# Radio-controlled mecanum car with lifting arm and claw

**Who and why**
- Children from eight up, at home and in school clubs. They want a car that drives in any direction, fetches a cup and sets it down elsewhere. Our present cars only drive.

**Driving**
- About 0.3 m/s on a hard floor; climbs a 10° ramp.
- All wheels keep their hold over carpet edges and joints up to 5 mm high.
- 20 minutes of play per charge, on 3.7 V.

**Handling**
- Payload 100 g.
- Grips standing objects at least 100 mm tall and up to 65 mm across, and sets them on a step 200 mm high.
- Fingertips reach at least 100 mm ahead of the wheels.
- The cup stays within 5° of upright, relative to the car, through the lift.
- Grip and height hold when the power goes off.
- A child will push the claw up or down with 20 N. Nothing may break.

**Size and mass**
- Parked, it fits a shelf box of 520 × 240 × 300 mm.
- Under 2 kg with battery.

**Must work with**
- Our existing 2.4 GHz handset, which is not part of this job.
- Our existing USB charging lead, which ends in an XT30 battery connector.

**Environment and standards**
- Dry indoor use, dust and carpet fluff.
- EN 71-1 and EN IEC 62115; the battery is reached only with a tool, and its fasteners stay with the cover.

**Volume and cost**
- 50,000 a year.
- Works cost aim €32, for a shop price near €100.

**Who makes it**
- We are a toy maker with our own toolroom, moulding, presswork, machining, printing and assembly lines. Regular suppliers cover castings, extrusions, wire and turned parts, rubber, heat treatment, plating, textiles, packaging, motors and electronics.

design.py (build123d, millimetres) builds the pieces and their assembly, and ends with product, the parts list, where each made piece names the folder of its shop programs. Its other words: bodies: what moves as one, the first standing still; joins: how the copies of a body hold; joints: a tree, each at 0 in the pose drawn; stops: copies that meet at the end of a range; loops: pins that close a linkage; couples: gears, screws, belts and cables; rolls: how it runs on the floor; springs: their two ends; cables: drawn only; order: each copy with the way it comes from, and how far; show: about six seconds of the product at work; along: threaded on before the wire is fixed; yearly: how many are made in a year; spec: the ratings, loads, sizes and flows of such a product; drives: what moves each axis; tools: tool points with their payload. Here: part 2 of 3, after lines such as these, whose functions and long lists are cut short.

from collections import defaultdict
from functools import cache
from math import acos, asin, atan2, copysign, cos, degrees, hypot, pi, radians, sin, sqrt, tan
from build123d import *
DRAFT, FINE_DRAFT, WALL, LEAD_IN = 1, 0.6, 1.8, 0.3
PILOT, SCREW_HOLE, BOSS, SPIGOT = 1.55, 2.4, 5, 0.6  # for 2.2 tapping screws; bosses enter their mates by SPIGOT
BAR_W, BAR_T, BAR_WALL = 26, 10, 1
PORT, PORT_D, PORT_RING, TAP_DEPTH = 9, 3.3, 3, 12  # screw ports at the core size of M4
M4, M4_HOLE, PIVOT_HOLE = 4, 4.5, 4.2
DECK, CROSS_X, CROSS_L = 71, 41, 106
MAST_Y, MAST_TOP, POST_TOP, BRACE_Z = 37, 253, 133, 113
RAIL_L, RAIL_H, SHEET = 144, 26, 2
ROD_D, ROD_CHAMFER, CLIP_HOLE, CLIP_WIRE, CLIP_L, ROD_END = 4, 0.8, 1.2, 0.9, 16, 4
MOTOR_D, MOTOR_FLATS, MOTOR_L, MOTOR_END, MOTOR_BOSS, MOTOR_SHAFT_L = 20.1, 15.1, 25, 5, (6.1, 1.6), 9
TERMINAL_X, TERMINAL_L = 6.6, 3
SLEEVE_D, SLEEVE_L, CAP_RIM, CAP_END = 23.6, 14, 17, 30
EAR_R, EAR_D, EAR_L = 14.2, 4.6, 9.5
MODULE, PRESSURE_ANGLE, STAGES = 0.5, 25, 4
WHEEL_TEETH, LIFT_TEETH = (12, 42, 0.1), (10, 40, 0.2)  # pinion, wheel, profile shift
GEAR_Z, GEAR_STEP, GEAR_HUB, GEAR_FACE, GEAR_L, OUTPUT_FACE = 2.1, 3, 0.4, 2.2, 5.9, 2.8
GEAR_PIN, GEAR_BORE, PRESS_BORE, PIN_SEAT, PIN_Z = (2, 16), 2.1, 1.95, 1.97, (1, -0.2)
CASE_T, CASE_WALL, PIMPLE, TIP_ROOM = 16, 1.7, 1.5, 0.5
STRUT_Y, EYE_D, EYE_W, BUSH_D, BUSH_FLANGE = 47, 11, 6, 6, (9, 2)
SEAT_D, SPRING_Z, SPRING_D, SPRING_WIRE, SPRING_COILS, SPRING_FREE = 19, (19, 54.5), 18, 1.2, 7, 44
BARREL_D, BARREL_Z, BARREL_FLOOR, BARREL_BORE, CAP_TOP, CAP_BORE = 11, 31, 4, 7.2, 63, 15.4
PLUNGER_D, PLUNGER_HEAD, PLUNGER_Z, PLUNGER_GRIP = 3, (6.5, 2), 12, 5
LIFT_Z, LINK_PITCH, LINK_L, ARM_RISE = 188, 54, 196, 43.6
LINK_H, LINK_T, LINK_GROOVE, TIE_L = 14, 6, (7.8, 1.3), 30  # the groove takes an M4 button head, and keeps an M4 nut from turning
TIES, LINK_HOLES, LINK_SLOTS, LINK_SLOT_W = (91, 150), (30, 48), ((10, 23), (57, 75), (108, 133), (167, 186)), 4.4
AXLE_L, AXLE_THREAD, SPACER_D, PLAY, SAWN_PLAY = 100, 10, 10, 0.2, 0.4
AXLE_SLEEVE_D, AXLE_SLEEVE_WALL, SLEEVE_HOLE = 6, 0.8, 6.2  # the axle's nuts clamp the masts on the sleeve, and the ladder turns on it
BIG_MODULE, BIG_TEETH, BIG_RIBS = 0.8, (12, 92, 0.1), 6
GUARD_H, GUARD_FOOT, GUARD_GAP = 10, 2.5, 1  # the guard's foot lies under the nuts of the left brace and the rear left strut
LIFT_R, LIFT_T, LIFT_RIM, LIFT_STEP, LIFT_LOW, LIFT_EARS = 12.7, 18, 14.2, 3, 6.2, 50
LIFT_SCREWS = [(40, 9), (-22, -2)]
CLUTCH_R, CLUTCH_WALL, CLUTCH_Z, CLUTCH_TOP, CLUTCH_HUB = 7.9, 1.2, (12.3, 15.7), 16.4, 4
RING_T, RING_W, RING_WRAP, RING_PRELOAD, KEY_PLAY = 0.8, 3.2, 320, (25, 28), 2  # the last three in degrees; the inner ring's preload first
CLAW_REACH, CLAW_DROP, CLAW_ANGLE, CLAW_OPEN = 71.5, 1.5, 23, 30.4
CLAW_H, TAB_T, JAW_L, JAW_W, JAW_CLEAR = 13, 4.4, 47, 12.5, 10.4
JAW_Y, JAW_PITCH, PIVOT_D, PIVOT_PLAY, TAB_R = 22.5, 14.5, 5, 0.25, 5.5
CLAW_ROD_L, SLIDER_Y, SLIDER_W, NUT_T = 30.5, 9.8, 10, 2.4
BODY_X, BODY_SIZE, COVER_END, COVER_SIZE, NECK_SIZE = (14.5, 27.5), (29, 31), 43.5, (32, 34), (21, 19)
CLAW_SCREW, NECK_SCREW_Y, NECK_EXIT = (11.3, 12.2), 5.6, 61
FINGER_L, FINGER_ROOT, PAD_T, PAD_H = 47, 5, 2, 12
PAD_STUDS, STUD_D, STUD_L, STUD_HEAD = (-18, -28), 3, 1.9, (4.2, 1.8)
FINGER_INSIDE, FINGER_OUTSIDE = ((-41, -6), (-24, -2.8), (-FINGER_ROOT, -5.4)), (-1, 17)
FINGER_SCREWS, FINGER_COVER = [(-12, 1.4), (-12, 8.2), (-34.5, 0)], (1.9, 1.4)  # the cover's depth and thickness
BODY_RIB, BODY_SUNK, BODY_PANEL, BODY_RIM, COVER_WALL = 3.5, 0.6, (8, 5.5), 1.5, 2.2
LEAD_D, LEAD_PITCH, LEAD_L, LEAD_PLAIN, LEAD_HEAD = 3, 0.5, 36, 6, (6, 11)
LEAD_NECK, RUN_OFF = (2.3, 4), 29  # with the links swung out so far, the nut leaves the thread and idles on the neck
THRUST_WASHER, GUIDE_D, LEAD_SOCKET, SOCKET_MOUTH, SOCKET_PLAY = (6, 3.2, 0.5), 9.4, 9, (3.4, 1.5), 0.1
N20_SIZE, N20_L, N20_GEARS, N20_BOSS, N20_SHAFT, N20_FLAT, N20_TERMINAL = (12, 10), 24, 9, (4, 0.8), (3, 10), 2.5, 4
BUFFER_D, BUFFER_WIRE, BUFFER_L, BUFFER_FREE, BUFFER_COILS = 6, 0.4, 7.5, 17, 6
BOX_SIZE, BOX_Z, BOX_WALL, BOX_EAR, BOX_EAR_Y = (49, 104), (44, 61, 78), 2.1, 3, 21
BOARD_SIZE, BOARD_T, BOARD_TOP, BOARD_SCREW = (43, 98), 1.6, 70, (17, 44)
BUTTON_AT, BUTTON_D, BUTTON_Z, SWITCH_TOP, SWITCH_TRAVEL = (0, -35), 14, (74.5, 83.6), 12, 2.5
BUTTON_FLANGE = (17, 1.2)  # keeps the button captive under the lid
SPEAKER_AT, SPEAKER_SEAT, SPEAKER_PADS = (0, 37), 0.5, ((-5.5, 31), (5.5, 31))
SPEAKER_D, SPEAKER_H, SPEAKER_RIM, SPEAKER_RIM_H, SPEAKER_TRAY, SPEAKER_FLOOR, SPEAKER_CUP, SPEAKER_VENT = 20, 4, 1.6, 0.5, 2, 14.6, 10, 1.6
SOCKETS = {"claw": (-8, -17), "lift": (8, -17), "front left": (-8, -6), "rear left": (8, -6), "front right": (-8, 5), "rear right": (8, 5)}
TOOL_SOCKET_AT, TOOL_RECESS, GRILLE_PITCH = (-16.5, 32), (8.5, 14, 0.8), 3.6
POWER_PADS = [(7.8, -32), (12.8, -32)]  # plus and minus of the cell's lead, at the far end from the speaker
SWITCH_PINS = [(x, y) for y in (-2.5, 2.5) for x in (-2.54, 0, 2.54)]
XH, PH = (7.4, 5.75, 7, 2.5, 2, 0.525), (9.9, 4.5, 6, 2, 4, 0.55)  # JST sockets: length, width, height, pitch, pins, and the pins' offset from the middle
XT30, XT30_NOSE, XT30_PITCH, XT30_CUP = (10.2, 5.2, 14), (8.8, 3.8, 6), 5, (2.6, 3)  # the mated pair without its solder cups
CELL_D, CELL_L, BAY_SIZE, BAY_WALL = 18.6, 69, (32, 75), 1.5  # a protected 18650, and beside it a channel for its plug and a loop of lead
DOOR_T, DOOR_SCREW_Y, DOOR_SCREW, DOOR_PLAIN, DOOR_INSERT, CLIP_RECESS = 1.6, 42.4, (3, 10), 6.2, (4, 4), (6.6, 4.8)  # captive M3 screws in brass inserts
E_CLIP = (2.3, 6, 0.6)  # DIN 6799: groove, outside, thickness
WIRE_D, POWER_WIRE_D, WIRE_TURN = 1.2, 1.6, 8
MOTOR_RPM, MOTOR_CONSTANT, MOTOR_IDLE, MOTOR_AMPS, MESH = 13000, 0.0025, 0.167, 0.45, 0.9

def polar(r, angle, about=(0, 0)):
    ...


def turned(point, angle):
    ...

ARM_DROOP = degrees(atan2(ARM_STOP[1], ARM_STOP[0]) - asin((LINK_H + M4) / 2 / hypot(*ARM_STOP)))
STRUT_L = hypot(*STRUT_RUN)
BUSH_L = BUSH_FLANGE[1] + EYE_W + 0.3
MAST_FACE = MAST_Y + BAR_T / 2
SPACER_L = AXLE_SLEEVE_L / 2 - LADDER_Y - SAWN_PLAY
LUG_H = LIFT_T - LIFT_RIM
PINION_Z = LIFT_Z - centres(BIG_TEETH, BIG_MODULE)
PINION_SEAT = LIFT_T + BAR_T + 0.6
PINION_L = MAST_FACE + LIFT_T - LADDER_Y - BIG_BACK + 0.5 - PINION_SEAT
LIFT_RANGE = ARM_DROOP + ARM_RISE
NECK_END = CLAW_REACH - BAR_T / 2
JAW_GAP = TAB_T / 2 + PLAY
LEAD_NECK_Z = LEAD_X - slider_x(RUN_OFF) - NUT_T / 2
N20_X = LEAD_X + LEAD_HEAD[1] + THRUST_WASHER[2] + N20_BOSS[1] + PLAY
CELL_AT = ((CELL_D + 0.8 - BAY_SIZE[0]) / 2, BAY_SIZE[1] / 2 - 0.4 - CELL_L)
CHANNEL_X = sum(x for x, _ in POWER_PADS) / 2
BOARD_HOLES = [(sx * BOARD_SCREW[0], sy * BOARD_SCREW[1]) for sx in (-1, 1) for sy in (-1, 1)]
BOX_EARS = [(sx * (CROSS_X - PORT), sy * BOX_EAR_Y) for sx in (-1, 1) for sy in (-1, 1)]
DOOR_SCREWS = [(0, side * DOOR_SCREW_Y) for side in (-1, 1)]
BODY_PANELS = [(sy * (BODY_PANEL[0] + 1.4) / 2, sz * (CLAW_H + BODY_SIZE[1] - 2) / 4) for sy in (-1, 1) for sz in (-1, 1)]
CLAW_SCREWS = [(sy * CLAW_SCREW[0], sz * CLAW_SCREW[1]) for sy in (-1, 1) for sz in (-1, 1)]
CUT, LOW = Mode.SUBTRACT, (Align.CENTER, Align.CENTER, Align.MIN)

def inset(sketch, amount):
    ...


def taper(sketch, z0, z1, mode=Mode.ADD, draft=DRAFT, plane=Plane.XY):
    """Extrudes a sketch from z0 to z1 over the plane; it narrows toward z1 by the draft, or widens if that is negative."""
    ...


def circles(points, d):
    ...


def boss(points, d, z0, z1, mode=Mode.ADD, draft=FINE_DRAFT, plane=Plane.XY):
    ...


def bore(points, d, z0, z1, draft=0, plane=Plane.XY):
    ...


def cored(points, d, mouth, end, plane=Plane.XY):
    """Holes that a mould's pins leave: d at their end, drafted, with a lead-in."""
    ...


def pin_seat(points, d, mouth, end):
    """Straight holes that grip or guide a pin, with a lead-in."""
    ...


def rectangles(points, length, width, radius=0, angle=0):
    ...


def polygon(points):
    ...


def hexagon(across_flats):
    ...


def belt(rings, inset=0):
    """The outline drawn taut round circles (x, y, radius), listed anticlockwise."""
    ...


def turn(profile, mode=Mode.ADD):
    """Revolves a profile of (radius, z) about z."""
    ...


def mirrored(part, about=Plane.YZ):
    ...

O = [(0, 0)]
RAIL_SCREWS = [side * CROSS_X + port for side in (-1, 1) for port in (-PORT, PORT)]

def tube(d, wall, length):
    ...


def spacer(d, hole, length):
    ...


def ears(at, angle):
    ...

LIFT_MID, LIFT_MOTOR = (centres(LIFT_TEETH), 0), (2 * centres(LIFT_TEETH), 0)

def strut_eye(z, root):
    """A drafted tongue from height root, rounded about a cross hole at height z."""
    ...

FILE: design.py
def make_strut_cap():
    rim = SPRING_Z[1] + 2
    with BuildPart() as cap:
        strut_eye(STRUT_L, CAP_TOP - 1)
        turn([(0, CAP_TOP), (SEAT_D / 2 - 1.7, CAP_TOP), (SEAT_D / 2 - 0.5, CAP_TOP - 1.2), (SEAT_D / 2 - 0.4, rim), (CAP_BORE / 2, rim), (CAP_BORE / 2, CAP_TOP - 3.6), (CAP_BORE / 2 - 1, CAP_TOP - 2), (0, CAP_TOP - 2)])
        boss([polar(SEAT_D / 2 - 0.7, 30 * k + 15) for k in range(12)], 1.4, rim, CAP_TOP - 2)
        taper(rectangles(O, EYE_D - 4, 2.2, 1), CAP_TOP - 2, STRUT_L - BUSH_D / 2 - 2, CUT, FINE_DRAFT)
    return cap.part


PLUNGER_TOP = BARREL_Z + BARREL_FLOOR + PLUNGER_HEAD[1]
PLUNGER = [(0, PLUNGER_Z), (PLUNGER_D / 2 - 0.3, PLUNGER_Z), (PLUNGER_D / 2, PLUNGER_Z + 0.5), (PLUNGER_D / 2, PLUNGER_TOP - PLUNGER_HEAD[1]), (PLUNGER_HEAD[0] / 2, PLUNGER_TOP - PLUNGER_HEAD[1]), (PLUNGER_HEAD[0] / 2, PLUNGER_TOP - 0.4), (PLUNGER_HEAD[0] / 2 - 0.4, PLUNGER_TOP), (0, PLUNGER_TOP)]


def make_strut_rod():
    with BuildPart() as piece:
        turn(PLUNGER)  # knurled where the foot is pressed on
    return piece.part


def make_strut_spring():
    return tube(SPRING_D, SPRING_WIRE, SPRING_Z[1] - SPRING_Z[0])


def make_strut_bush():
    flange, thick = BUSH_FLANGE
    with BuildPart() as bush:
        turn([(PIVOT_HOLE / 2, 0), (flange / 2, 0), (flange / 2, thick), (BUSH_D / 2 + 0.03, thick), (BUSH_D / 2 - 0.04, BUSH_L - LEAD_IN), (BUSH_D / 2 - 0.25, BUSH_L), (PIVOT_HOLE / 2, BUSH_L)])
    return bush.part


# ---------------------------------------------------------------- arm


@cache
def link_section():
    with BuildSketch() as section:
        RectangleRounded(LINK_H, LINK_T, 0.5)
        with Locations((0, -LINK_T / 2), (0, LINK_T / 2)):
            Rectangle(LINK_GROOVE[0], 2 * LINK_GROOVE[1], mode=CUT)
    return section.sketch


LINK_DRILLED = sorted([LINK_L, *LINK_HOLES, *[tie + port for tie in TIES for port in (-PORT, PORT)]])


def make_arm_link():
    """Along x from the mast's pivot; z through its thickness."""
    with BuildPart() as link:
        taper(link_section(), -LINK_H / 2, LINK_L + LINK_H / 2, draft=0, plane=Plane.YZ)
        taper(belt([(0, 0, LINK_H / 2), (LINK_L, 0, LINK_H / 2)]), -LINK_T, LINK_T, Mode.INTERSECT, 0)
        bore(O, SLEEVE_HOLE, -LINK_T, LINK_T)
        bore([(x, 0) for x in LINK_DRILLED], PIVOT_HOLE, -LINK_T, LINK_T)
        for start, end in LINK_SLOTS:
            taper(belt([(start, 0, LINK_SLOT_W / 2), (end, 0, LINK_SLOT_W / 2)]), -LINK_T, LINK_T, CUT, 0)
    return link.part


def make_arm_spacer():
    return spacer(SPACER_D + 0.2, SLEEVE_HOLE, SPACER_L)


# ---------------------------------------------------------------- claw


def both_ways(sketch, height, draft=FINE_DRAFT):
    """Extrudes a sketch up and down from the parting line at z = 0."""
    for side in (-1, 1):
        taper(sketch, 0, side * height / 2, draft=draft)


def eyes(points):
    """Pivot holes through a tab, cored from both sides."""
    for side in (-1, 1):
        cored(points, PIVOT_D + PIVOT_PLAY, side * TAB_T / 2, 0)


def cross(length, width, arm_length, arm_width):
    with BuildSketch() as sketch:
        Rectangle(length, arm_width)
        Rectangle(arm_length, width)
    return sketch.sketch


def can(d, flats):
    with BuildSketch() as sketch:
        Circle(d / 2)
        Rectangle(d + 1, flats, mode=Mode.INTERSECT)
    return sketch.sketch


def d_shape(d, over_flat):
    with BuildSketch() as sketch:
        Circle(d / 2)
        with Locations((0, over_flat - d / 2)):
            Rectangle(d, d, align=(Align.CENTER, Align.MIN), mode=CUT)
    return sketch.sketch


def make_claw_body():
    front, back = BODY_X
    inside = front + CASE_WALL
    with BuildPart() as body:
        both_ways(rectangles([((front + back) / 2, 0)], back - front, BODY_SIZE[0]), BODY_SIZE[1])
        fillet([edge for edge in body.edges().filter_by(Axis.X) if abs(edge.center().Z) > 1], 0.8)
        for side in (-1, 1):  # top and bottom are sunk between two edge ribs, up to the rim that the cover sits on
            taper(rectangles(O, 2 * (back - BODY_RIM), BODY_SIZE[0] - 2 * BODY_RIB), side * BODY_SIZE[1] / 2, side * (BODY_SIZE[1] / 2 - BODY_SUNK), CUT, 0)
        taper(rectangles(BODY_PANELS, *BODY_PANEL, 0.8), front, front + BODY_SUNK, CUT, 0, Plane.YZ)
        with BuildPart(mode=Mode.PRIVATE) as arm:
            outer, wall = JAW_Y + JAW_PITCH, BODY_SIZE[0] / 2 - 1
            with BuildSketch():
                with BuildLine():
                    Polyline((front + 1, 8), (front + 1, wall), (front + 7, wall), (6.8, outer + 1), (6.8, 16))
                    ThreePointArc((6.8, 16), (11.8, 13.8), (front + 1, 8))
                make_face()
            extrude(amount=CLAW_H / 2, dir=(0, 0, 1), taper=FINE_DRAFT)
            mirror(about=Plane.XY)
            both_ways(belt([(0, JAW_Y, TAB_R), (8, JAW_Y, 2), (6.5, outer - 1.5, 1), (0, outer, TAB_R)]), TAB_T, 0)
            taper(polygon([(8.8, 18), (front + 2.5, wall + 3), (8.8, outer - 6)]), -CLAW_H / 2, CLAW_H / 2 - 2, CUT, FINE_DRAFT)  # cored from below
            eyes([(0, JAW_Y), (0, outer)])
        add(arm.part)
        add(mirrored(arm.part, Plane.XZ))
        room = cross(BODY_SIZE[0] - 2 * WALL, BODY_SIZE[1] - 2 * (WALL + BODY_SUNK), 2 * CLAW_SCREW[0] - BOSS, 2 * CLAW_SCREW[1] - BOSS)
        taper(room, back, inside, CUT, FINE_DRAFT, Plane.YZ)
        # a ribbed tube guides the lead screw's head, and the front wall takes its thrust
        boss(O, GUIDE_D, inside, N20_X - 0.1, plane=Plane.YZ)
        taper(rectangles(O, BODY_SIZE[0] - WALL, 1.3), inside, back - 3, draft=FINE_DRAFT, plane=Plane.YZ)
        cored(O, LEAD_HEAD[0] + PLAY, N20_X - 0.1, inside, Plane.YZ)
        bore(O, LEAD_D + PLAY, front - 1, inside, plane=Plane.YZ)
        bore(CLAW_SCREWS, 4.1, back, back - SPIGOT - 0.2, plane=Plane.YZ)
        cored(CLAW_SCREWS, PILOT, back - SPIGOT - 0.2, front + 3, Plane.YZ)
    return body.part


def make_claw_neck():
    """The claw's rear cover and its neck; z runs back along the claw, y is up."""
    rim, (wide, high), (neck_w, neck_h) = BODY_X[1], COVER_SIZE, NECK_SIZE
    notch = (2 * CLAW_SCREW[0] - EAR_D - 0.2, 2 * CLAW_SCREW[1] - EAR_D - 0.2)
    screws, mouth, floor = [(side * NECK_SCREW_Y, CLAW_DROP) for side in (-1, 1)], COVER_END - WALL, NECK_END - WALL
    with BuildPart() as neck:
        taper(rectangles(O, wide, high, 1.5), rim, rim + 2, draft=FINE_DRAFT)
        taper(cross(wide - 0.1, high - 0.1, *notch), rim + 2, COVER_END, draft=FINE_DRAFT)
        taper(rectangles(O, neck_w, neck_h), COVER_END, NECK_END, draft=FINE_DRAFT)
        taper(rectangles([(0, neck_h / 2)], neck_w - 2 * WALL, 3), COVER_END, NECK_END, CUT, -FINE_DRAFT)
        taper(cross(wide - 2 * COVER_WALL, high - 2 * COVER_WALL, notch[0] - 2 * WALL, notch[1] - 2 * WALL), rim, mouth, CUT, FINE_DRAFT)
        taper(rectangles([(0, -0.6)], neck_w - 2 * WALL, neck_h - 2 * WALL - 1.2), mouth, floor, CUT, FINE_DRAFT)
        taper(rectangles([(side * 6.2, CLAW_DROP) for side in (-1, 1)], 6.6, 5.8), floor, NECK_END - 10, draft=FINE_DRAFT)  # take the wrist's screws
        # four ribs cradle the motor by its flats and stop its back
        taper(rectangles([(sx * 6.3, sy * 3.6) for sx in (-1, 1) for sy in (-1, 1)], 6.2, 1.6), floor, mouth, draft=FINE_DRAFT)
        cradle = Rot(0, 0, 90) * can(N20_SIZE[0] + PLAY, N20_SIZE[1] + PLAY) & rectangles(O, neck_w, N20_SIZE[1])
        taper(cradle, N20_X + N20_L + 0.1, mouth, CUT, -FINE_DRAFT)
        taper(rectangles(O, N20_SIZE[1] + 1.4, N20_SIZE[1] + 1), mouth, mouth + 0.6, CUT, 45)
        boss(CLAW_SCREWS, 4, rim, rim - SPIGOT, draft=0)
        bore(CLAW_SCREWS, SCREW_HOLE - 0.2, rim - SPIGOT, rim + 2)
        cored(screws, 2.2, NECK_END, NECK_END - 10)
        bore([(0, NECK_EXIT)], 4.5, 5, neck_h, plane=Plane.XZ)
    return neck.part


def make_lead_screw():
    """M3, with a plain journal under its head; the head slides on the motor's D shaft, so that the shaft carries torque only."""
    (head, high), (neck, run), r = LEAD_HEAD, LEAD_NECK, LEAD_D / 2
    tip = r - neck / 2
    with BuildPart() as screw:
        turn([(0, -high), (head / 2 - LEAD_IN, -high), (head / 2, LEAD_IN - high), (head / 2, -LEAD_IN), (head / 2 - LEAD_IN, 0), (r, 0), (r, LEAD_NECK_Z), (neck / 2, LEAD_NECK_Z),
              (neck / 2, LEAD_NECK_Z + run), (r, LEAD_NECK_Z + run), (r, LEAD_L - tip), (neck / 2, LEAD_L), (0, LEAD_L)])
        taper(d_shape(N20_SHAFT[0] + SOCKET_PLAY, N20_FLAT + SOCKET_PLAY), -high, LEAD_SOCKET - high, CUT, 0)
        bore(O, SOCKET_MOUTH[0], -high, SOCKET_MOUTH[1] - high)
    return screw.part


JAW_PINS = [(0, 0), (JAW_L / 2, 0), (JAW_L, 0)]
SLIDER_PINS = [(0, -SLIDER_Y), (0, SLIDER_Y)]


def cheek(pins, width, side, panel):
    """The upper (side 1) or lower plate of a claw link or of the slider; a panel is sunk inside a rim and rings."""
    outline, face = [(*pins[0], width / 2), (*pins[-1], width / 2)], side * CLAW_H / 2
    taper(belt(outline), side * JAW_GAP, face)
    if panel:
        taper(belt(outline, 1.3), face, face - side * 0.9, CUT, 0)
        boss(pins, 7, face - side * 0.9, face, draft=0)
    if side > 0:
        bore(pins, 4.6, face, face - 2)
        bore(pins, SCREW_HOLE, face, JAW_GAP)
        bore(pins, PIVOT_D + 0.05, JAW_GAP, JAW_GAP + SPIGOT)
    else:
        boss(pins, PIVOT_D + 0.05, -JAW_GAP, JAW_GAP + SPIGOT)
        cored(pins, PILOT, JAW_GAP + SPIGOT, face + 1.8)


def make_claw_link_lid():
    with BuildPart() as link:
        cheek(JAW_PINS, JAW_W, 1, True)
    return link.part


def lower_claw_link(wall_from):
    """Its side walls reach up to the upper half."""
    wall_to = JAW_L - JAW_CLEAR
    with BuildPart() as link:
        cheek(JAW_PINS, JAW_W, -1, True)
        taper(rectangles([((wall_from + wall_to) / 2, side * (JAW_W - 1.4) / 2) for side in (-1, 1)], wall_to - wall_from, 1.4), -JAW_GAP, JAW_GAP, draft=FINE_DRAFT)
    return link.part


def make_inner_claw_link():
    return lower_claw_link(JAW_L / 2 + 5)  # open where the claw rod enters


def make_outer_claw_link():
    return lower_claw_link(JAW_CLEAR)


def make_slider():
    with BuildPart() as slider:
        cheek(SLIDER_PINS, SLIDER_W, -1, False)
        taper(rectangles(O, SLIDER_W, 2 * SLIDER_Y - 9.2), -JAW_GAP, JAW_GAP, draft=FINE_DRAFT)
        taper(rectangles(O, NUT_T + 0.1, 5.55), -3.3, JAW_GAP, CUT, -FINE_DRAFT)  # pocket of the ISO 4032 M3 nut
        taper(belt([(0, 0, LEAD_D / 2 + 0.2), (0, JAW_GAP, LEAD_D / 2 + 0.25)]), -SLIDER_W, SLIDER_W, CUT, 0, Plane.YZ)
    return slider.part


def make_slider_lid():
    with BuildPart() as lid:
        cheek(SLIDER_PINS, SLIDER_W, 1, False)
        taper(rectangles(O, NUT_T + 0.3, 5.7), JAW_GAP, 3.3, CUT, 0)
    return lid.part


def make_claw_rod():
    ends = [(0, 0), (CLAW_ROD_L, 0)]
    with BuildPart() as piece:
        with BuildSketch() as outline:
            with Locations(*ends):
                Circle(4.1)
            Rectangle(CLAW_ROD_L, 4.4, align=(Align.MIN, Align.CENTER))
        both_ways(outline.sketch, TAB_T, 0)
        eyes(ends)
    return piece.part


@cache
def finger_outline():
    """The right finger, from its inner pivot; it closes toward -y."""
    bend, hollow, heel = FINGER_INSIDE
    with BuildSketch() as sketch:
        with BuildLine():
            ThreePointArc(bend, hollow, heel)
            Polyline(heel, (-FINGER_ROOT, FINGER_OUTSIDE[1]), (-FINGER_L, FINGER_OUTSIDE[0]), (-FINGER_L, bend[1]), bend)
        make_face()
    return sketch.sketch


def stud_planes():
    """One plane for each of the pad's studs, on the finger's inner wall and facing into the finger."""
    wall = finger_outline().edges().filter_by(GeomType.CIRCLE)[0]
    return [Plane((x, wall.arc_center.Y + sqrt(wall.radius**2 - (x - wall.arc_center.X) ** 2), 0), x_dir=(1, 0, 0), z_dir=(0, 1, 0)) for x in PAD_STUDS]


def finger_pocket(play=0):
    return inset(finger_outline(), 1.6 + play) & rectangles([(-FINGER_L / 2 - 8.2 - play, 0)], FINGER_L, FINGER_L)


@cache
def make_right_finger():
    pivots, top = [(0, 0), (0, JAW_PITCH)], CLAW_H / 2
    roof, seat = top - 2.8, sum(FINGER_COVER) - top
    with BuildPart() as finger:
        both_ways(finger_outline(), CLAW_H)
        for side in (-1, 1):
            bore(pivots, JAW_W + 0.7, side * TAB_T / 2, side * top, -FINE_DRAFT)
        both_ways(belt([(-4.5, -3, 1), (0, 0, TAB_R), (0, JAW_PITCH, TAB_R), (-4.5, JAW_PITCH + 1, 1)]), TAB_T, 0)
        taper(inset(finger_outline(), 1.2) - circles(pivots, JAW_W + 3.2), top, top - 0.8, CUT, 0)
        taper(finger_pocket(), -top, roof, CUT, FINE_DRAFT)  # cored from below, with bosses for its cover
        boss(FINGER_SCREWS[:2], BOSS - 0.6, roof, seat)
        taper(rectangles(FINGER_SCREWS[2:], BOSS - 0.6, JAW_W) & inset(finger_outline(), 1), roof, seat, draft=FINE_DRAFT)
        cored(FINGER_SCREWS, PILOT, seat, roof)
        for plane in stud_planes():
            bore(O, STUD_D, -1, STUD_L + 0.4, plane=plane)
        eyes(pivots)
    return finger.part


def make_left_finger():
    return mirrored(make_right_finger(), Plane.XZ)


def make_finger_cover():
    """Closes the finger's underside; turned over, it fits the other finger."""
    with BuildPart() as cover:
        taper(finger_pocket(PLAY), -FINGER_COVER[1] / 2, FINGER_COVER[1] / 2, draft=0)
        bore(FINGER_SCREWS, SCREW_HOLE, -FINGER_COVER[1], FINGER_COVER[1])
    return cover.part


def make_finger_pad():
    bend, hollow, heel = FINGER_INSIDE
    out = lambda point: (point[0], point[1] - PAD_T)
    with BuildPart() as pad:
        with BuildSketch():
            with BuildLine():
                ThreePointArc(bend, hollow, heel)
                ThreePointArc(out(bend), out(hollow), out(heel))
                Polyline(bend, (-FINGER_L, bend[1]), out((-FINGER_L, bend[1])), out(bend))
                Line(heel, out(heel))
            make_face()
            with Locations((-7, 0)):
                Rectangle(4, JAW_W * 2, align=(Align.MIN, Align.CENTER), mode=CUT)
        extrude(amount=PAD_H / 2, both=True)
        both_ways(polygon([(-8, -6.8), (-0.5, bend[1] - PAD_T), (-0.5, -6.9), (-8, -5.4)]), PAD_H - 4, 0)
        for plane in stud_planes():  # barbed studs that snap through the finger's wall
            boss(O, STUD_D, -1, STUD_L, draft=0, plane=plane)
            boss(O, STUD_HEAD[0], STUD_L, STUD_L + STUD_HEAD[1], draft=25, plane=plane)
    return pad.part


def make_buffer_spring():
    return tube(BUFFER_D, BUFFER_WIRE, BUFFER_L)


# ---------------------------------------------------------------- controller, in the car's coordinates


def box_outline(inset=0):
    return rectangles(O, BOX_SIZE[0] - 2 * inset, BOX_SIZE[1] - 2 * inset, 3 - inset)


def bay_outline(more=0):
    return rectangles(O, BAY_SIZE[0] + 2 * more, BAY_SIZE[1] + 2 * more, 1.5 + more)


def make_controller_lid():
    _, rim, top = BOX_Z
    ceiling = top - WALL
    with BuildPart() as lid:
        taper(box_outline(), rim, top)
        fillet(lid.faces().sort_by(Axis.Z)[-1].edges(), 1)
        taper(box_outline(BOX_WALL), rim, ceiling, CUT)
        taper(box_outline(1), rim, rim + 1.6, CUT, 0)
        boss(BOARD_HOLES, BOSS, ceiling, BOARD_TOP)
        cored(BOARD_HOLES, PILOT, BOARD_TOP, ceiling + 0.3)
        boss([SPEAKER_AT], SPEAKER_D + 2.6, ceiling, ceiling - 1.8, draft=0)  # the speaker's seat
        bore([SPEAKER_AT], SPEAKER_D + 0.2, ceiling - SPEAKER_SEAT, ceiling - 1.8)
        bore([SPEAKER_AT], SPEAKER_D - 2 * SPEAKER_RIM, ceiling, ceiling - SPEAKER_SEAT)
        grille = [polar(r * GRILLE_PITCH, 60 * k + phase, SPEAKER_AT) for r, phase in ((1, 0), (sqrt(3), 30), (2, 0)) for k in range(6)]
        bore([SPEAKER_AT, *grille], GRILLE_PITCH / 2, ceiling, top)
        bore([BUTTON_AT], BUTTON_D + 0.6, ceiling, top)
        taper(rectangles(SOCKETS.values(), XH[0] + 0.8, XH[1] + 0.8), ceiling, top, CUT, 0)
        taper(rectangles([TOOL_SOCKET_AT], PH[1] + 1, PH[0] + 1), ceiling, top, CUT, 0)
        taper(rectangles([TOOL_SOCKET_AT], *TOOL_RECESS[:2], 0.8), top, top - TOOL_RECESS[2], CUT, 0)
    return lid.part


def make_controller_tray():
    bottom, rim, _ = BOX_Z
    roof, board, seat, wall = bottom + CELL_D + 0.3, BOARD_TOP - BOARD_T, bottom + CLIP_RECESS[1], CELL_AT[0] + CELL_D / 2 + 1.1
    with BuildPart() as tray:
        taper(box_outline(), rim, bottom)
        for x, y in BOX_EARS:
            root = x * (BOX_SIZE[0] / 2 - 1) / abs(x)
            taper(belt([(x, y, 5.5), (root, y, 6)]), rim, rim - BOX_EAR, draft=0)
        taper(box_outline(1.1), rim, rim + 1.4, draft=0)
        taper(box_outline(BOX_WALL), rim + 1.4, bottom + WALL, CUT)
        taper(bay_outline(BAY_WALL), bottom + WALL, roof + BAY_WALL, draft=FINE_DRAFT)  # battery bay, board posts and door bosses
        boss(BOARD_HOLES, 7.8, bottom + WALL, board)
        boss(DOOR_SCREWS, CLIP_RECESS[0] + 3, bottom + WALL, seat + DOOR_INSERT[1] + 2.6)
        taper(bay_outline(), bottom, roof, CUT, FINE_DRAFT)
        # a stop at the cell's end, a wall beside it, and ledges that keep its plug at the bay's mouth
        taper(rectangles([(CELL_AT[0] - 1, CELL_AT[1] - 1)], CELL_D, 1.3), roof, roof - 6, draft=FINE_DRAFT)
        taper(rectangles([(wall, 5.5)], 1.6, BAY_SIZE[1] - 9.5), roof, bottom + 1, draft=FINE_DRAFT)
        taper(rectangles([(x, side * XT30[2] / 3) for x in (wall + 1.5, BAY_SIZE[0] / 2 - 1) for side in (-1, 1)], 3.2, 1.5), roof, bottom + XT30[1] + 0.3, draft=FINE_DRAFT)
        taper(rectangles([(CHANNEL_X - 0.2, POWER_PADS[0][1] - 0.5)], XT30[0] + 0.6, XT30[1] + 2), roof, roof + BAY_WALL, CUT, 0)  # passes the board's lead with its socket
        bore(BOARD_HOLES, 5.2, bottom, board - WALL, FINE_DRAFT)
        bore(BOARD_HOLES, SCREW_HOLE, board - WALL, board)
        bore(DOOR_SCREWS, CLIP_RECESS[0], bottom, seat, FINE_DRAFT)
        pin_seat(DOOR_SCREWS, DOOR_INSERT[0], seat, seat + DOOR_INSERT[1])
        bore(DOOR_SCREWS, DOOR_SCREW[0] + 0.3, seat, seat + DOOR_INSERT[1] + 1)
        bore(BOX_EARS, M4_HOLE, rim, rim - BOX_EAR)
    return tray.part


def make_battery_door():
    """It is the same either way round."""
    bottom = BOX_Z[0]
    corners = [(sx * (BAY_SIZE[0] / 2 - 0.85), sy * (BAY_SIZE[1] / 2 - 5)) for sx in (-1, 1) for sy in (-1, 1)]
    with BuildPart() as door:
        taper(bay_outline(2), bottom, bottom - DOOR_T, draft=0)
        taper(belt([(*at, 5) for at in DOOR_SCREWS]), bottom, bottom - DOOR_T, draft=0)
        taper(rectangles(corners, 1.2, 7), bottom, bottom + 2, draft=0)  # ribs that locate it in the bay
        bore(DOOR_SCREWS, DOOR_SCREW[0] + PLAY, bottom, bottom - DOOR_T)
    return door.part


def make_power_button():
    low, top = BUTTON_Z
    stem = BOARD_TOP + SWITCH_TOP
    with BuildPart() as button:
        boss(O, BUTTON_D, low, top)
        boss(O, BUTTON_FLANGE[0], low, low + BUTTON_FLANGE[1], draft=0)
        fillet(button.faces().sort_by(Axis.Z)[-1].edges(), 2)
        bore(O, BUTTON_D - 2.6, low, stem, FINE_DRAFT)
        boss(O, 6, stem, stem - 1.8, draft=0)
        taper(rectangles(O, 2.96, 2.96), stem, stem - 1.8, CUT, 0)  # grips the switch's 3 mm square stem
    return button.part


def pins_of(socket, at=(0, 0), angle=0):
    """The pins of a JST socket whose body is centred on at."""
    return [tuple(Vector(at) + turned(((k - (socket[4] - 1) / 2) * socket[3], socket[5]), angle))[:2] for k in range(socket[4])]


def make_board():
    with BuildPart() as board:
        extrude(rectangles(O, *BOARD_SIZE, 2), BOARD_T)
        bore(BOARD_HOLES, 2.7, 0, BOARD_T)
        bore([pin for at in SOCKETS.values() for pin in pins_of(XH, at)] + list(SPEAKER_PADS), 1, 0, BOARD_T)
        bore(pins_of(PH, TOOL_SOCKET_AT, 90), 0.75, 0, BOARD_T)
        bore(POWER_PADS, 1.2, 0, BOARD_T)
        bore([Vector(BUTTON_AT) + pin for pin in SWITCH_PINS], 0.9, 0, BOARD_T)
    return board.part


# ---------------------------------------------------------------- bought parts


def make_button_screw(length):
    """ISO 7380 M4."""
    with BuildPart() as screw:
        with BuildSketch(Plane.XZ):
            with BuildLine():
                Polyline((1.55, 2.2), (0, 2.2), (0, -length), (1.55, -length), (2, 0.5 - length), (2, 0), (3.8, 0), (3.8, 0.33))
                ThreePointArc((3.8, 0.33), (2.85, 1.5), (1.55, 2.2))
            make_face()
        revolve(axis=Axis.Z)
        taper(hexagon(2.5), 2.2, 0.9, CUT, 0)
    return screw.part


def make_pan_screw(d, length, point=True):
    """Cross-recessed pan head: a tapping screw, or ISO 7045 without the point."""
    head, high = (1.9 * d, 0.83 * d) if point else (2 * d, 0.8 * d)
    tip = [(0.1 * d, -length), (d / 2, 0.8 * d - length)] if point else [(0.38 * d, -length), (d / 2, 0.12 * d - length)]
    with BuildPart() as screw:
        turn([(0, high), (0, -length), *tip, (d / 2, 0), (head / 2, 0), (head / 2, 0.55 * high), (head / 3, high)])
        taper(cross(0.55 * head, 0.55 * head, 0.25 * d, 0.25 * d), high, high / 2, CUT, 0)
    return screw.part


def make_captive_screw():
    """An M3 pan head with a groove above its thread; it draws back clear of the insert before its clip meets the door."""
    with BuildPart() as screw:
        add(make_pan_screw(*DOOR_SCREW, False))
        taper(circles(O, DOOR_SCREW[0] + 1) - circles(O, E_CLIP[0]), E_CLIP[2] + 0.05 - DOOR_PLAIN, -DOOR_PLAIN, CUT, 0)
    return screw.part


def make_e_clip():
    """It opens toward +x."""
    with BuildPart() as clip:
        taper(circles(O, E_CLIP[1]) - circles(O, E_CLIP[0]) - polygon([(0, -0.97), (1, -0.97), (3, -1.4), (3, 1.4), (1, 0.97), (0, 0.97)]), 0, E_CLIP[2], draft=0)
    return clip.part


def make_insert():
    """Heat-set, for M3."""
    with BuildPart() as insert:
        boss(O, DOOR_INSERT[0], 0, -DOOR_INSERT[1], draft=0)
        bore(O, DOOR_SCREW[0], 0, -DOOR_INSERT[1])
    return insert.part


def make_nut(d, across_flats, height, with_insert=None):
    """ISO 4032, or ISO 10511 with the height over its nylon insert."""
    with BuildPart() as nut:
        taper(hexagon(across_flats), 0, height, draft=0)
        if with_insert:
            turn([(0, height), (0.47 * across_flats, height), (0.4 * across_flats, with_insert), (0, with_insert)])
        bore(O, d, 0, 2 * height)
    return nut.part


def make_dowel(d, length):
    """ISO 2338."""
    with BuildPart() as pin:
        Cylinder(d / 2, length, align=LOW)
        chamfer(pin.edges().filter_by(GeomType.CIRCLE), d / 10)
    return pin.part


def make_r_clip():
    """Its straight leg lies along x, through a rod along z."""
    grip, loop, bend, y = (ROD_D + CLIP_WIRE) / 2 + 0.02, 2.4 * CLIP_WIRE, 2 * CLIP_WIRE, 3.2 * CLIP_WIRE
    x = sqrt((grip + bend) ** 2 - y**2)
    back = -x - sqrt((bend + loop) ** 2 - (y - loop) ** 2)
    f, g, tip = loop / (loop + bend), grip / (grip + bend), CLIP_L + back - loop
    with BuildPart() as clip:
        with BuildLine() as wire:
            Line((tip, 0), (back, 0))
            a = TangentArc((back, 0), (back - f * (x + back), loop + f * (y - loop)), tangent=(-1, 0))
            b = TangentArc(a @ 1, (-g * x, g * y), tangent=a % 1)
            c = TangentArc(b @ 1, (g * x, g * y), tangent=b % 1)
            TangentArc(c @ 1, (x + 0.77 * bend, y - 0.64 * bend), tangent=c % 1)
        with BuildSketch(Plane((tip, 0, 0), z_dir=(-1, 0, 0))):
            Circle(CLIP_WIRE / 2)
        sweep(path=wire.line)
    return clip.part


def make_motor():
    with BuildPart() as motor:
        taper(can(MOTOR_D, MOTOR_FLATS), 0, MOTOR_END - MOTOR_L, draft=0)
        fillet(motor.faces().sort_by(Axis.Z)[-1].edges(), 0.9)
        taper(can(MOTOR_D - 1, MOTOR_FLATS - 1), MOTOR_END - MOTOR_L, -MOTOR_L, draft=0)
        boss(O, MOTOR_BOSS[0], -MOTOR_L - TERMINAL_L / 2, MOTOR_BOSS[1], draft=0)
        bore(O, 2.04, -2.6, MOTOR_BOSS[1])
        taper(rectangles([(-TERMINAL_X, 0), (TERMINAL_X, 0)], 0.4, 2), -MOTOR_L, -MOTOR_L - TERMINAL_L, draft=0)
    return motor.part


def make_motor_shaft():
    with BuildPart() as shaft:
        boss(O, 2, -2.5, MOTOR_SHAFT_L, draft=0)
        chamfer(shaft.edges().group_by(Axis.Z)[-1], 0.2)
    return shaft.part


def make_capacitor():
    """100 nF across the motor's terminals."""
    z = -MOTOR_L - TERMINAL_L / 2
    with BuildPart() as capacitor:
        taper(rectangles([(0, 4.8)], 4, 2.6, 1), z + 1, z - 1, draft=0)
        for side in (-1, 1):
            leg = [(1.5, 4.6), (TERMINAL_X + 0.2, 4.6), (TERMINAL_X + 0.2, -0.5), (TERMINAL_X + 0.7, -0.5), (TERMINAL_X + 0.7, 5.1), (1.5, 5.1)]
            taper(polygon([(side * x, y) for x, y in leg]), z - 0.25, z + 0.25, draft=0)
    return capacitor.part


def make_claw_motor():
    """N20 gear motor."""
    with BuildPart() as motor:
        taper(rectangles(O, *N20_SIZE), 0, -N20_GEARS, draft=0)
        taper(can(*N20_SIZE), -N20_GEARS, -N20_L, draft=0)
        boss(O, N20_BOSS[0], 0, N20_BOSS[1], draft=0)
        boss(O, 5, -N20_L, -N20_L - 1, draft=0)
        taper(rectangles([(-N20_TERMINAL, 0), (N20_TERMINAL, 0)], 0.4, 1.8), -N20_L, -N20_L - TERMINAL_L, draft=0)
        bore(O, N20_SHAFT[0] + 0.06, N20_BOSS[1], -4.6)
    return motor.part


def make_claw_motor_shaft():
    with BuildPart() as shaft:
        boss(O, N20_SHAFT[0], -4.5, N20_BOSS[1] + PLAY, draft=0)
        taper(d_shape(N20_SHAFT[0], N20_FLAT), N20_BOSS[1] + PLAY, N20_SHAFT[1], draft=0)
        chamfer(shaft.faces().sort_by(Axis.Z)[-1].edges(), LEAD_IN)
    return shaft.part


def make_socket(size):
    """A JST board socket, keyed by the slot in its front wall."""
    length, width, height = size[:3]
    with BuildPart() as socket:
        taper(rectangles(O, length, width), 0, height, draft=0)
        taper(rectangles(O, length - 1.5, width - 1.5), 2, height, CUT, 0)
        taper(rectangles([(0, width / 2)], 1.6, 2), 3, height, CUT, 0)
        boss(pins_of(size), size[3] / 4, -3.2, height - 1.5, draft=0)
    return socket.part


def make_plug(size):
    length, width, height = size[:3]
    with BuildPart() as plug:
        taper(rectangles(O, length - 1.5, width - 1.5), 2, height + 2, draft=0)
        taper(rectangles(O, length, width), height + 2, height + 2.8, draft=0)
        taper(rectangles([(0, width / 2 - 0.6)], 1.4, 1.2), 3.2, height + 2, draft=0)
        bore(pins_of(size), size[3] / 4, 2, height - 1)
    return plug.part


def xt30_nose(more=0):
    """Two corners are cut off, so that it goes in one way only."""
    x, y = XT30_NOSE[0] / 2 + more, XT30_NOSE[1] / 2 + more
    return polygon([(-x, -y), (x - 1, -y), (x, 1 - y), (x, y - 1), (x - 1, y), (-x, y)])


XT30_PINS, XT30_BACK = [(side * XT30_PITCH / 2, 0) for side in (-1, 1)], (XT30[2] - XT30_NOSE[2]) / 2


def make_power_socket():
    """The XT30 half with the shrouded pins; its mouth lies on z = 0."""
    depth = XT30_NOSE[2]
    with BuildPart() as socket:
        taper(rectangles(O, *XT30[:2], 0.8), 0, -depth - XT30_BACK, draft=0)
        taper(xt30_nose(0.05), 0, -depth, CUT, 0)
        boss(XT30_PINS, 2, -depth, -1, draft=0)
        boss(XT30_PINS, XT30_CUP[0], -depth - XT30_BACK, -depth - XT30_BACK - XT30_CUP[1], draft=0)
    return socket.part


def make_power_plug():
    """The XT30 half with the sunk contacts, on the cell's lead."""
    with BuildPart() as plug:
        taper(rectangles(O, *XT30[:2], 0.8), 0, XT30_BACK, draft=0)
        taper(xt30_nose(), 0, PLAY - XT30_NOSE[2], draft=0)
        bore(XT30_PINS, 2, -XT30_NOSE[2], 0)
        boss(XT30_PINS, XT30_CUP[0], XT30_BACK, XT30_BACK + XT30_CUP[1], draft=0)
    return plug.part


def make_switch():
    """7 x 7 latching push switch."""
    with BuildPart() as body:
        Box(7, 7, 7.2, align=LOW)
        taper(rectangles(O, 3.2, 3.2), 5, 7.2, CUT, 0)
        taper(rectangles(O, 4.2, 4.2), 6.5 - 1.05 - SWITCH_TRAVEL, 6.5, CUT, 0)
        taper(rectangles(SWITCH_PINS, 0.6, 0.3), 0, -3.5, draft=0)
    return body.part


def make_switch_stem():
    with BuildPart() as stem:
        taper(rectangles(O, 4, 4), 5.45, 6.45, draft=0)
        taper(rectangles(O, 3, 3), 6.45, SWITCH_TOP, draft=0)
        chamfer(stem.faces().sort_by(Axis.Z)[-1].edges(), 0.3)
    return stem.part

def make_speaker_basket():
    a, b, g = SPEAKER_D / 2 - SPEAKER_RIM - 0.8, SPEAKER_FLOOR / 2, -SPEAKER_RIM_H
    with BuildPart() as basket:
        with BuildSketch(Plane.XZ):  # 0.5 mm sheet, pressed to a tray with a flat rim
            with BuildLine():
                Polyline((0, -SPEAKER_TRAY), (b, -SPEAKER_TRAY), (a, g), (SPEAKER_D / 2, g), (SPEAKER_D / 2, g - 0.5), (a + 0.5, g - 0.5), (b + 0.4, -SPEAKER_TRAY - 0.5), (0, -SPEAKER_TRAY - 0.5), close=True)
            make_face()
        revolve(axis=Axis.Z)
        with PolarLocations((SPEAKER_CUP + SPEAKER_FLOOR) / 4, 6):
            Cylinder(SPEAKER_VENT / 2, 100, mode=Mode.SUBTRACT)
        with Locations((0, 0, -SPEAKER_H)):
            Cylinder(SPEAKER_CUP / 2, SPEAKER_H - SPEAKER_TRAY, align=(Align.CENTER, Align.CENTER, Align.MIN))  # the magnet in its cup
        fillet(basket.edges().group_by(Axis.Z)[0], 0.5)
    return basket.part


def make_speaker_cone():
    a, g, c = SPEAKER_D / 2 - SPEAKER_RIM, -SPEAKER_RIM_H, SPEAKER_CUP * 0.36
    roll, low = 0.07 * SPEAKER_D, -SPEAKER_TRAY + 0.6
    with BuildPart() as cone:
        with BuildSketch(Plane.XZ):  # rim, roll, cone and dome: one curve drawn twice, 0.25 mm apart
            with BuildLine():
                for up in (0, 0.25):
                    Line((a - 0.02, g + up), (a - 0.8, g + up))
                    ThreePointArc((a - 0.8, g + up), (a - 0.8 - roll / 2, g + up + 0.1 * roll), (a - 0.8 - roll, g + up))
                    Line((a - 0.8 - roll, g + up), (c, low + up))
                    ThreePointArc((c, low + up), (c / 2, low + up + 0.19 * c), (0, low + up + 0.25 * c))
                Line((a - 0.02, g), (a - 0.02, g + 0.25))
                Line((0, low + 0.25 * c), (0, low + 0.25 * c + 0.25))
            make_face()
        revolve(axis=Axis.Z)
    return cone.part


def make_speaker_gasket():
    with BuildPart() as gasket:
        Cylinder(SPEAKER_D / 2, SPEAKER_RIM_H, align=(Align.CENTER, Align.CENTER, Align.MAX))
        Cylinder(SPEAKER_D / 2 - SPEAKER_RIM, SPEAKER_RIM_H, align=(Align.CENTER, Align.CENTER, Align.MAX), mode=Mode.SUBTRACT)
    return gasket.part


def make_speaker_terminals():
    wide = (SPEAKER_FLOOR - SPEAKER_CUP) / 2 - 0.6
    with BuildPart() as terminals:
        with Locations((0, -(SPEAKER_FLOOR + SPEAKER_CUP) / 4, -SPEAKER_TRAY - 0.5)):
            Box(SPEAKER_CUP * 0.38, wide, 0.6, align=(Align.CENTER, Align.CENTER, Align.MAX))
        with Locations((-SPEAKER_CUP * 0.1, -(SPEAKER_FLOOR + SPEAKER_CUP) / 4, -SPEAKER_TRAY - 1.1), (SPEAKER_CUP * 0.1, -(SPEAKER_FLOOR + SPEAKER_CUP) / 4, -SPEAKER_TRAY - 1.1)):
            Cylinder(min(wide, SPEAKER_CUP * 0.2) * 0.4, 0.2, align=(Align.CENTER, Align.CENTER, Align.MAX))  # solder
    return terminals.part


def make_cell():
    with BuildPart() as cell:
        Cylinder(CELL_D / 2, CELL_L, align=LOW)
        fillet(cell.edges().filter_by(GeomType.CIRCLE), 0.8)
    return cell.part


# ---------------------------------------------------------------- where each copy stands, what it moves with, and when it is fitted

places, bodies = defaultdict(list), {"frame": []}
joins, joints, stops, loops, couples, springs, drives, cables, order = ([] for _ in range(9))
X, Y, Z = Vector(1, 0, 0), Vector(0, 1, 0), Vector(0, 0, 1)
FLIP = Rot(180, 0, 0)


def frame(origin, z, x=None):
    return Plane(origin, x_dir=x, z_dir=z).location


def point(place, x=0, y=0, z=0):
    return (place * Pos(x, y, z)).position


def axis_of(place):
    return point(place, z=1) - point(place)


def put(piece, place, body="frame"):
    """Stands a copy of the piece in its place, and gives its name."""
    places[piece].append(place)
    bodies.setdefault(body, []).append(f"{piece}-{len(places[piece])}")
    return bodies[body][-1]


def step(copies, way=None, travel=25):
    copies = [copies] if isinstance(copies, str) else list(copies)
    return {"put": copies} if way is None else {"put": copies, "from": way, "travel": travel}


def group(name, steps):
    order.append({"group": name, "steps": steps})
    return "@" + name


def hinge(name, on, at, axis, **more):
    joints.append({"name": name, "type": "hinge", "on": on, "moves": name, "at": at, "axis": axis, **more})


def meshed(angle, teeth, mate_teeth, toward):
    """The angle of a gear's first tooth, if its mate's stands at angle and sees it in the direction toward."""
    return toward + 180 + (180 - (angle - toward) * teeth) / mate_teeth


def gear_train(name, kind, teeth, place, hand, body, plate, output, output_joint, angle, ear_angle, middle, motor_at, pin_piece="Gear pin", final="compound gear"):
    """Motor, cap, pins and gears on a gearbox's plate; gives the steps that fit them, the motor's copies and its place."""
    up, (middle, motor_at) = axis_of(place), (Vector(hand * x, y) for x, y in (middle, motor_at))
    pins = [put(pin_piece, place * Pos(at + Z * z), body) for at, z in zip((Vector(), middle), PIN_Z)]
    joins.extend([pin, plate, "press"] for pin in pins)  # a push fit that only locates them; the closed gearbox holds them, with 0.4 of end play
    seat = place * Pos(motor_at) * Rot(0, 0, hand * (ear_angle - 90))
    motor, capacitor, cap = (put(piece, seat, body) for piece in ("Motor", "Capacitor", "Motor cap"))
    cap_screws = [put("Screw 2.2x16", seat * Pos(*ear, -CAP_RIM - EAR_L) * FLIP, body) for ear in ears((0, 0), 90)]
    joins.append([capacitor, motor, "solder"])
    gears, driver, driver_joint, axes = [], output, output_joint, [motor_at, middle, Vector(), middle, Vector()]
    for stage in reversed(range(STAGES)):
        toward = axes[stage] - axes[stage + 1]
        angle = meshed(angle, teeth[1], teeth[0], degrees(atan2(toward.Y, toward.X)))
        joint, at = f"{name} gear {stage}" if stage else f"{name} rotor", place * Pos(axes[stage]) * Rot(0, 0, angle)
        piece = final if stage == STAGES - 1 else "compound gear"
        copy = put(f"{kind} {piece}", at * Pos(0, 0, GEAR_Z + (stage - 1) * GEAR_STEP), joint) if stage else put(f"{kind} motor pinion", at, joint)
        hinge(joint, body, point(at, z=GEAR_Z + max(stage - 0.5, 0) * GEAR_STEP), Y)
        couples.append({"follows": joint, "drive": driver_joint, "ratio": -teeth[1] / teeth[0], "between": [copy, driver]})
        gears.insert(0, copy)
        driver, driver_joint = copy, joint
    shaft = put("Motor shaft", at, joint)
    joins.append([gears[0], shaft, "press"])
    steps = [step(plate), step(pins, up), step([motor, shaft], -up), step(capacitor, -up, 8), step(cap, -up), step(cap_screws, -up), *[step(copy, up) for copy in gears], step(output, up)]
    return steps, [motor, shaft], seat


def geared(ratio, meshes, amps):
    """The ratings of a 130 motor behind its gears, with its driver chopping at amps."""
    torque = lambda current: round(MOTOR_CONSTANT * (current - MOTOR_IDLE) * ratio * MESH**meshes, 3)
    return {"rated": torque(MOTOR_AMPS), "peak": torque(amps), "speed": round(6 * MOTOR_RPM / ratio)}


def lead(start, way, end, apart, d=WIRE_D, finishes=("black pvc", "black pvc")):
    """Two wires side by side: start and end are (body, both terminals, direction), way lists (body, point, direction)."""
    for k, finish in enumerate(finishes):
        through = [[body, Vector(at) + Vector(apart) * (k - 0.5), Vector(toward).normalized()] for body, at, toward in way]
        cables.append({"d": d, "finish": finish, "through": [[start[0], start[1][k], start[2]], *through, [end[0], end[1][k], end[2]]]})


def terminals(body, seat, along, x=TERMINAL_X, z=-MOTOR_L - TERMINAL_L):
    return body, sorted((point(seat, side * x, 0, z) for side in (-1, 1)), key=Vector(along).dot), -axis_of(seat)


def plug_ends(name, way=1):
    return "frame", [Vector(*pin, BOARD_TOP + XH[2] + 2.8) for pin in pins_of(XH, SOCKETS[name])][::way], -Z


# Frame
cross_members = [put("Cross member", frame((side * CROSS_X, side * CROSS_L / 2, DECK - BAR_T / 2), -side * Y, -side * X)) for side in (-1, 1)]
uprights = [put(piece, frame((x, side * MAST_Y, DECK), Z, -side * X)) for piece, x in (("Post", -CROSS_X), ("Mast", CROSS_X)) for side in (-1, 1)]
foot_screws = [put("Screw M4x20", frame((x, side * MAST_Y, DECK - BAR_T), -Z)) for x in RAIL_SCREWS for side in (-1, 1)]
frame_steps, rail_steps = [step(cross_members), step(uprights, Z), step(foot_screws, -Z)], {}
for side in (-1, 1):
    rail = put("Side rail", frame((0, side * CROSS_L / 2, DECK), side * Y, -side * X))
    screws = [put("Screw M4x10", frame((x, side * (CROSS_L / 2 + SHEET), DECK - BAR_T / 2), side * Y)) for x in RAIL_SCREWS]
    rail_steps[side] = [step(rail, side * Y), step(screws, side * Y)]
frame_steps += rail_steps[1]

# Controller
on_board = lambda at: Pos(*at, BOARD_TOP)
in_channel = frame((CHANNEL_X, (XT30_BACK - XT30[2] / 2), BOX_Z[0] + XT30[1] / 2), -Y, X)
board = put("Board", Pos(0, 0, BOARD_TOP - BOARD_T))
sockets = [put("Motor socket", on_board(at)) for at in SOCKETS.values()]
tool_socket, power_socket = put("Tool socket", on_board(TOOL_SOCKET_AT) * Rot(0, 0, 90)), put("Power socket", in_channel)
switch, stem = put("Switch", on_board(BUTTON_AT)), put("Switch stem", on_board(BUTTON_AT), "power button")
button = put("Power button", Pos(*BUTTON_AT), "power button")
joints.append({"name": "power button", "type": "slide", "on": "frame", "moves": "power button", "at": [*BUTTON_AT, BOARD_TOP + SWITCH_TOP], "axis": -Z, "range": [0, SWITCH_TRAVEL], "holds_by": [switch, stem]})
lid, tray, door = (put(piece, Pos()) for piece in ("Controller lid", "Controller tray", "Battery door"))
speaker_place = Pos(*SPEAKER_AT, BOX_Z[2] - WALL - SPEAKER_SEAT)
speaker = [put(f"Speaker {part}", speaker_place) for part in ("gasket", "basket", "cone", "terminals")]
cell_place = frame((*CELL_AT, BOX_Z[0] + CELL_D / 2), Y)
cell, power_plug = put("Cell", cell_place), put("Power plug", in_channel)
box_screws = [put("Screw 2.2x8", Pos(*at, BOARD_TOP - BOARD_T - WALL) * FLIP) for at in BOARD_HOLES]
door_screws = [put("Captive screw", Pos(*at, BOX_Z[0] - DOOR_T) * FLIP) for at in DOOR_SCREWS]
door_clips = [put("E-clip", Pos(*at, BOX_Z[0] - DOOR_T + DOOR_PLAIN) * FLIP) for at in DOOR_SCREWS]
inserts = [put("Insert M3", Pos(*at, BOX_Z[0] + CLIP_RECESS[1]) * FLIP) for at in DOOR_SCREWS]
plugs = [put("Red plug" if name in ("claw", "lift") else "Black plug", on_board(at)) for name, at in SOCKETS.items()]
joins += [[copy, board, "solder"] for copy in (*sockets, tool_socket, switch)] + [[insert, tray, "press"] for insert in inserts]
joins += [[plug, socket, "press"] for plug, socket in zip([*plugs, power_plug], [*sockets, power_socket])]  # the JST plugs also click in behind their own catches
joins += [[speaker[0], lid, "glue"], [button, stem, "press"]]
fitted_board = group("board", [step(board), step([*sockets, tool_socket], Z), step([switch, stem], Z), step(button, Z)])
plugged = group("power plugs", [step(power_socket), step(power_plug, -Y, 10)])
fitted_door = group("door", [step(door), step(door_screws, -Z, 15), step(door_clips, -X, 8)])
controller = group("controller", [step(lid), step(speaker, -Z), step(fitted_board, -Z), step(tray, -Z, 30), step(box_screws, -Z, 35), step(inserts, -Z, 12), step(cell, -Z), step(plugged, -Z), step(fitted_door, -Z)])
frame_steps += [step(controller, -Z, 50), step([put("Screw M4x20", Pos(*at, DECK)) for at in BOX_EARS], Z), step([put("Lock nut M4", Pos(*at, BOX_Z[1] - BOX_EAR) * FLIP) for at in BOX_EARS], -Z)]

# Lift gearbox and braces
lift_place = frame((CROSS_X, -MAST_FACE - LIFT_T, PINION_Z), Y, Z)
angle = meshed(270 - ARM_DROOP, BIG_TEETH[1], BIG_TEETH[0], 180)
lift_cover, lift_base = put("Lift cover", lift_place), put("Lift base", lift_place)
clutch_gear, clutch_shaft, lift_pinion = (put(piece, lift_place * Rot(0, 0, angle), "lift shaft") for piece in ("Clutch gear", "Clutch shaft", "Lift pinion"))
pinion_screw = put("Screw 2.6x8", lift_place * Pos(0, 0, PINION_SEAT + PINION_L), "lift shaft")
inner_ring, outer_ring = (put(piece, lift_place * Rot(0, 0, angle) * Pos(0, 0, CLUTCH_Z[1] - RING_W / 2), "lift shaft") for piece in ("Inner clutch spring", "Clutch spring"))
joins.append([inner_ring, clutch_shaft, "clamp"])  # the outer ring presses on the inner one, captive in the pocket and keyed by the gear
clutch = group("clutch", [step(clutch_shaft), step(inner_ring, -Y, 10), step(outer_ring, -Y, 10)])
# At its lowest the arm lies on the posts' brace screws; at its highest the links meet the rear wrist bar.
hinge("lift", "frame", [CROSS_X, 0, LIFT_Z], Y, range=[0, LIFT_RANGE])
hinge("lift shaft", "frame", point(lift_place, z=LIFT_T), Y)
steps, lift_motor, lift_seat = gear_train("lift", "Lift", LIFT_TEETH, lift_place, 1, "frame", lift_cover, clutch_gear, "lift shaft", angle, LIFT_EARS, LIFT_MID, LIFT_MOTOR, "Lift gear pin", "final gear")
lift_screws = [put("Bright screw 2.2x8", lift_place * Pos(*at, LIFT_LOW) * FLIP) for at in LIFT_SCREWS]
lift_gearbox = group("lift gearbox", steps + [step(clutch, Y), step(lift_base, Y, 35), step(lift_screws, -Y, 45)])
frame_steps += [step(lift_gearbox, -Y, 30), step(lift_pinion, Y, 15), step(pinion_screw, Y, 15)]
frame_steps.append(step(put("Gear guard", frame((CROSS_X, BAR_T - MAST_FACE, PINION_Z), Y, -X)), Y, 20))
stop_screws = {}
for side in (-1, 1):
    front, rear = (frame((x, side * MAST_FACE, BRACE_Z), side * Y) for x in (PORT - CROSS_X, CROSS_X - PORT))
    brace = put("Brace", frame((0, side * (MAST_FACE + LUG_H), BRACE_Z), side * Y, X))
    stop_screws[side], screw = (put(piece, at * Pos(0, 0, LUG_H + SHEET)) for piece, at in (("Screw M4x30", front), ("Screw M4x25", rear)))
    spacers = [put("Brace spacer", at) for at in ((front,) if side < 0 else (front, rear))]
    built = group(f"brace {side}", [step(brace), step([stop_screws[side], screw], side * Y, 35), step(spacers, -side * Y, 30)])
    frame_steps += [step(built, side * Y, 35), step([put("Lock nut M4", at * Pos(0, 0, -BAR_T - under) * FLIP) for at, under in ((front, 0), (rear, GUARD_FOOT * (side < 0)))], -side * Y, 20)]

# Corners: swing gearbox, strut and wheel
WHEEL_RATIO = (WHEEL_TEETH[1] / WHEEL_TEETH[0]) ** STAGES
wheel_steps, hanging_steps, rolling = [], [], []
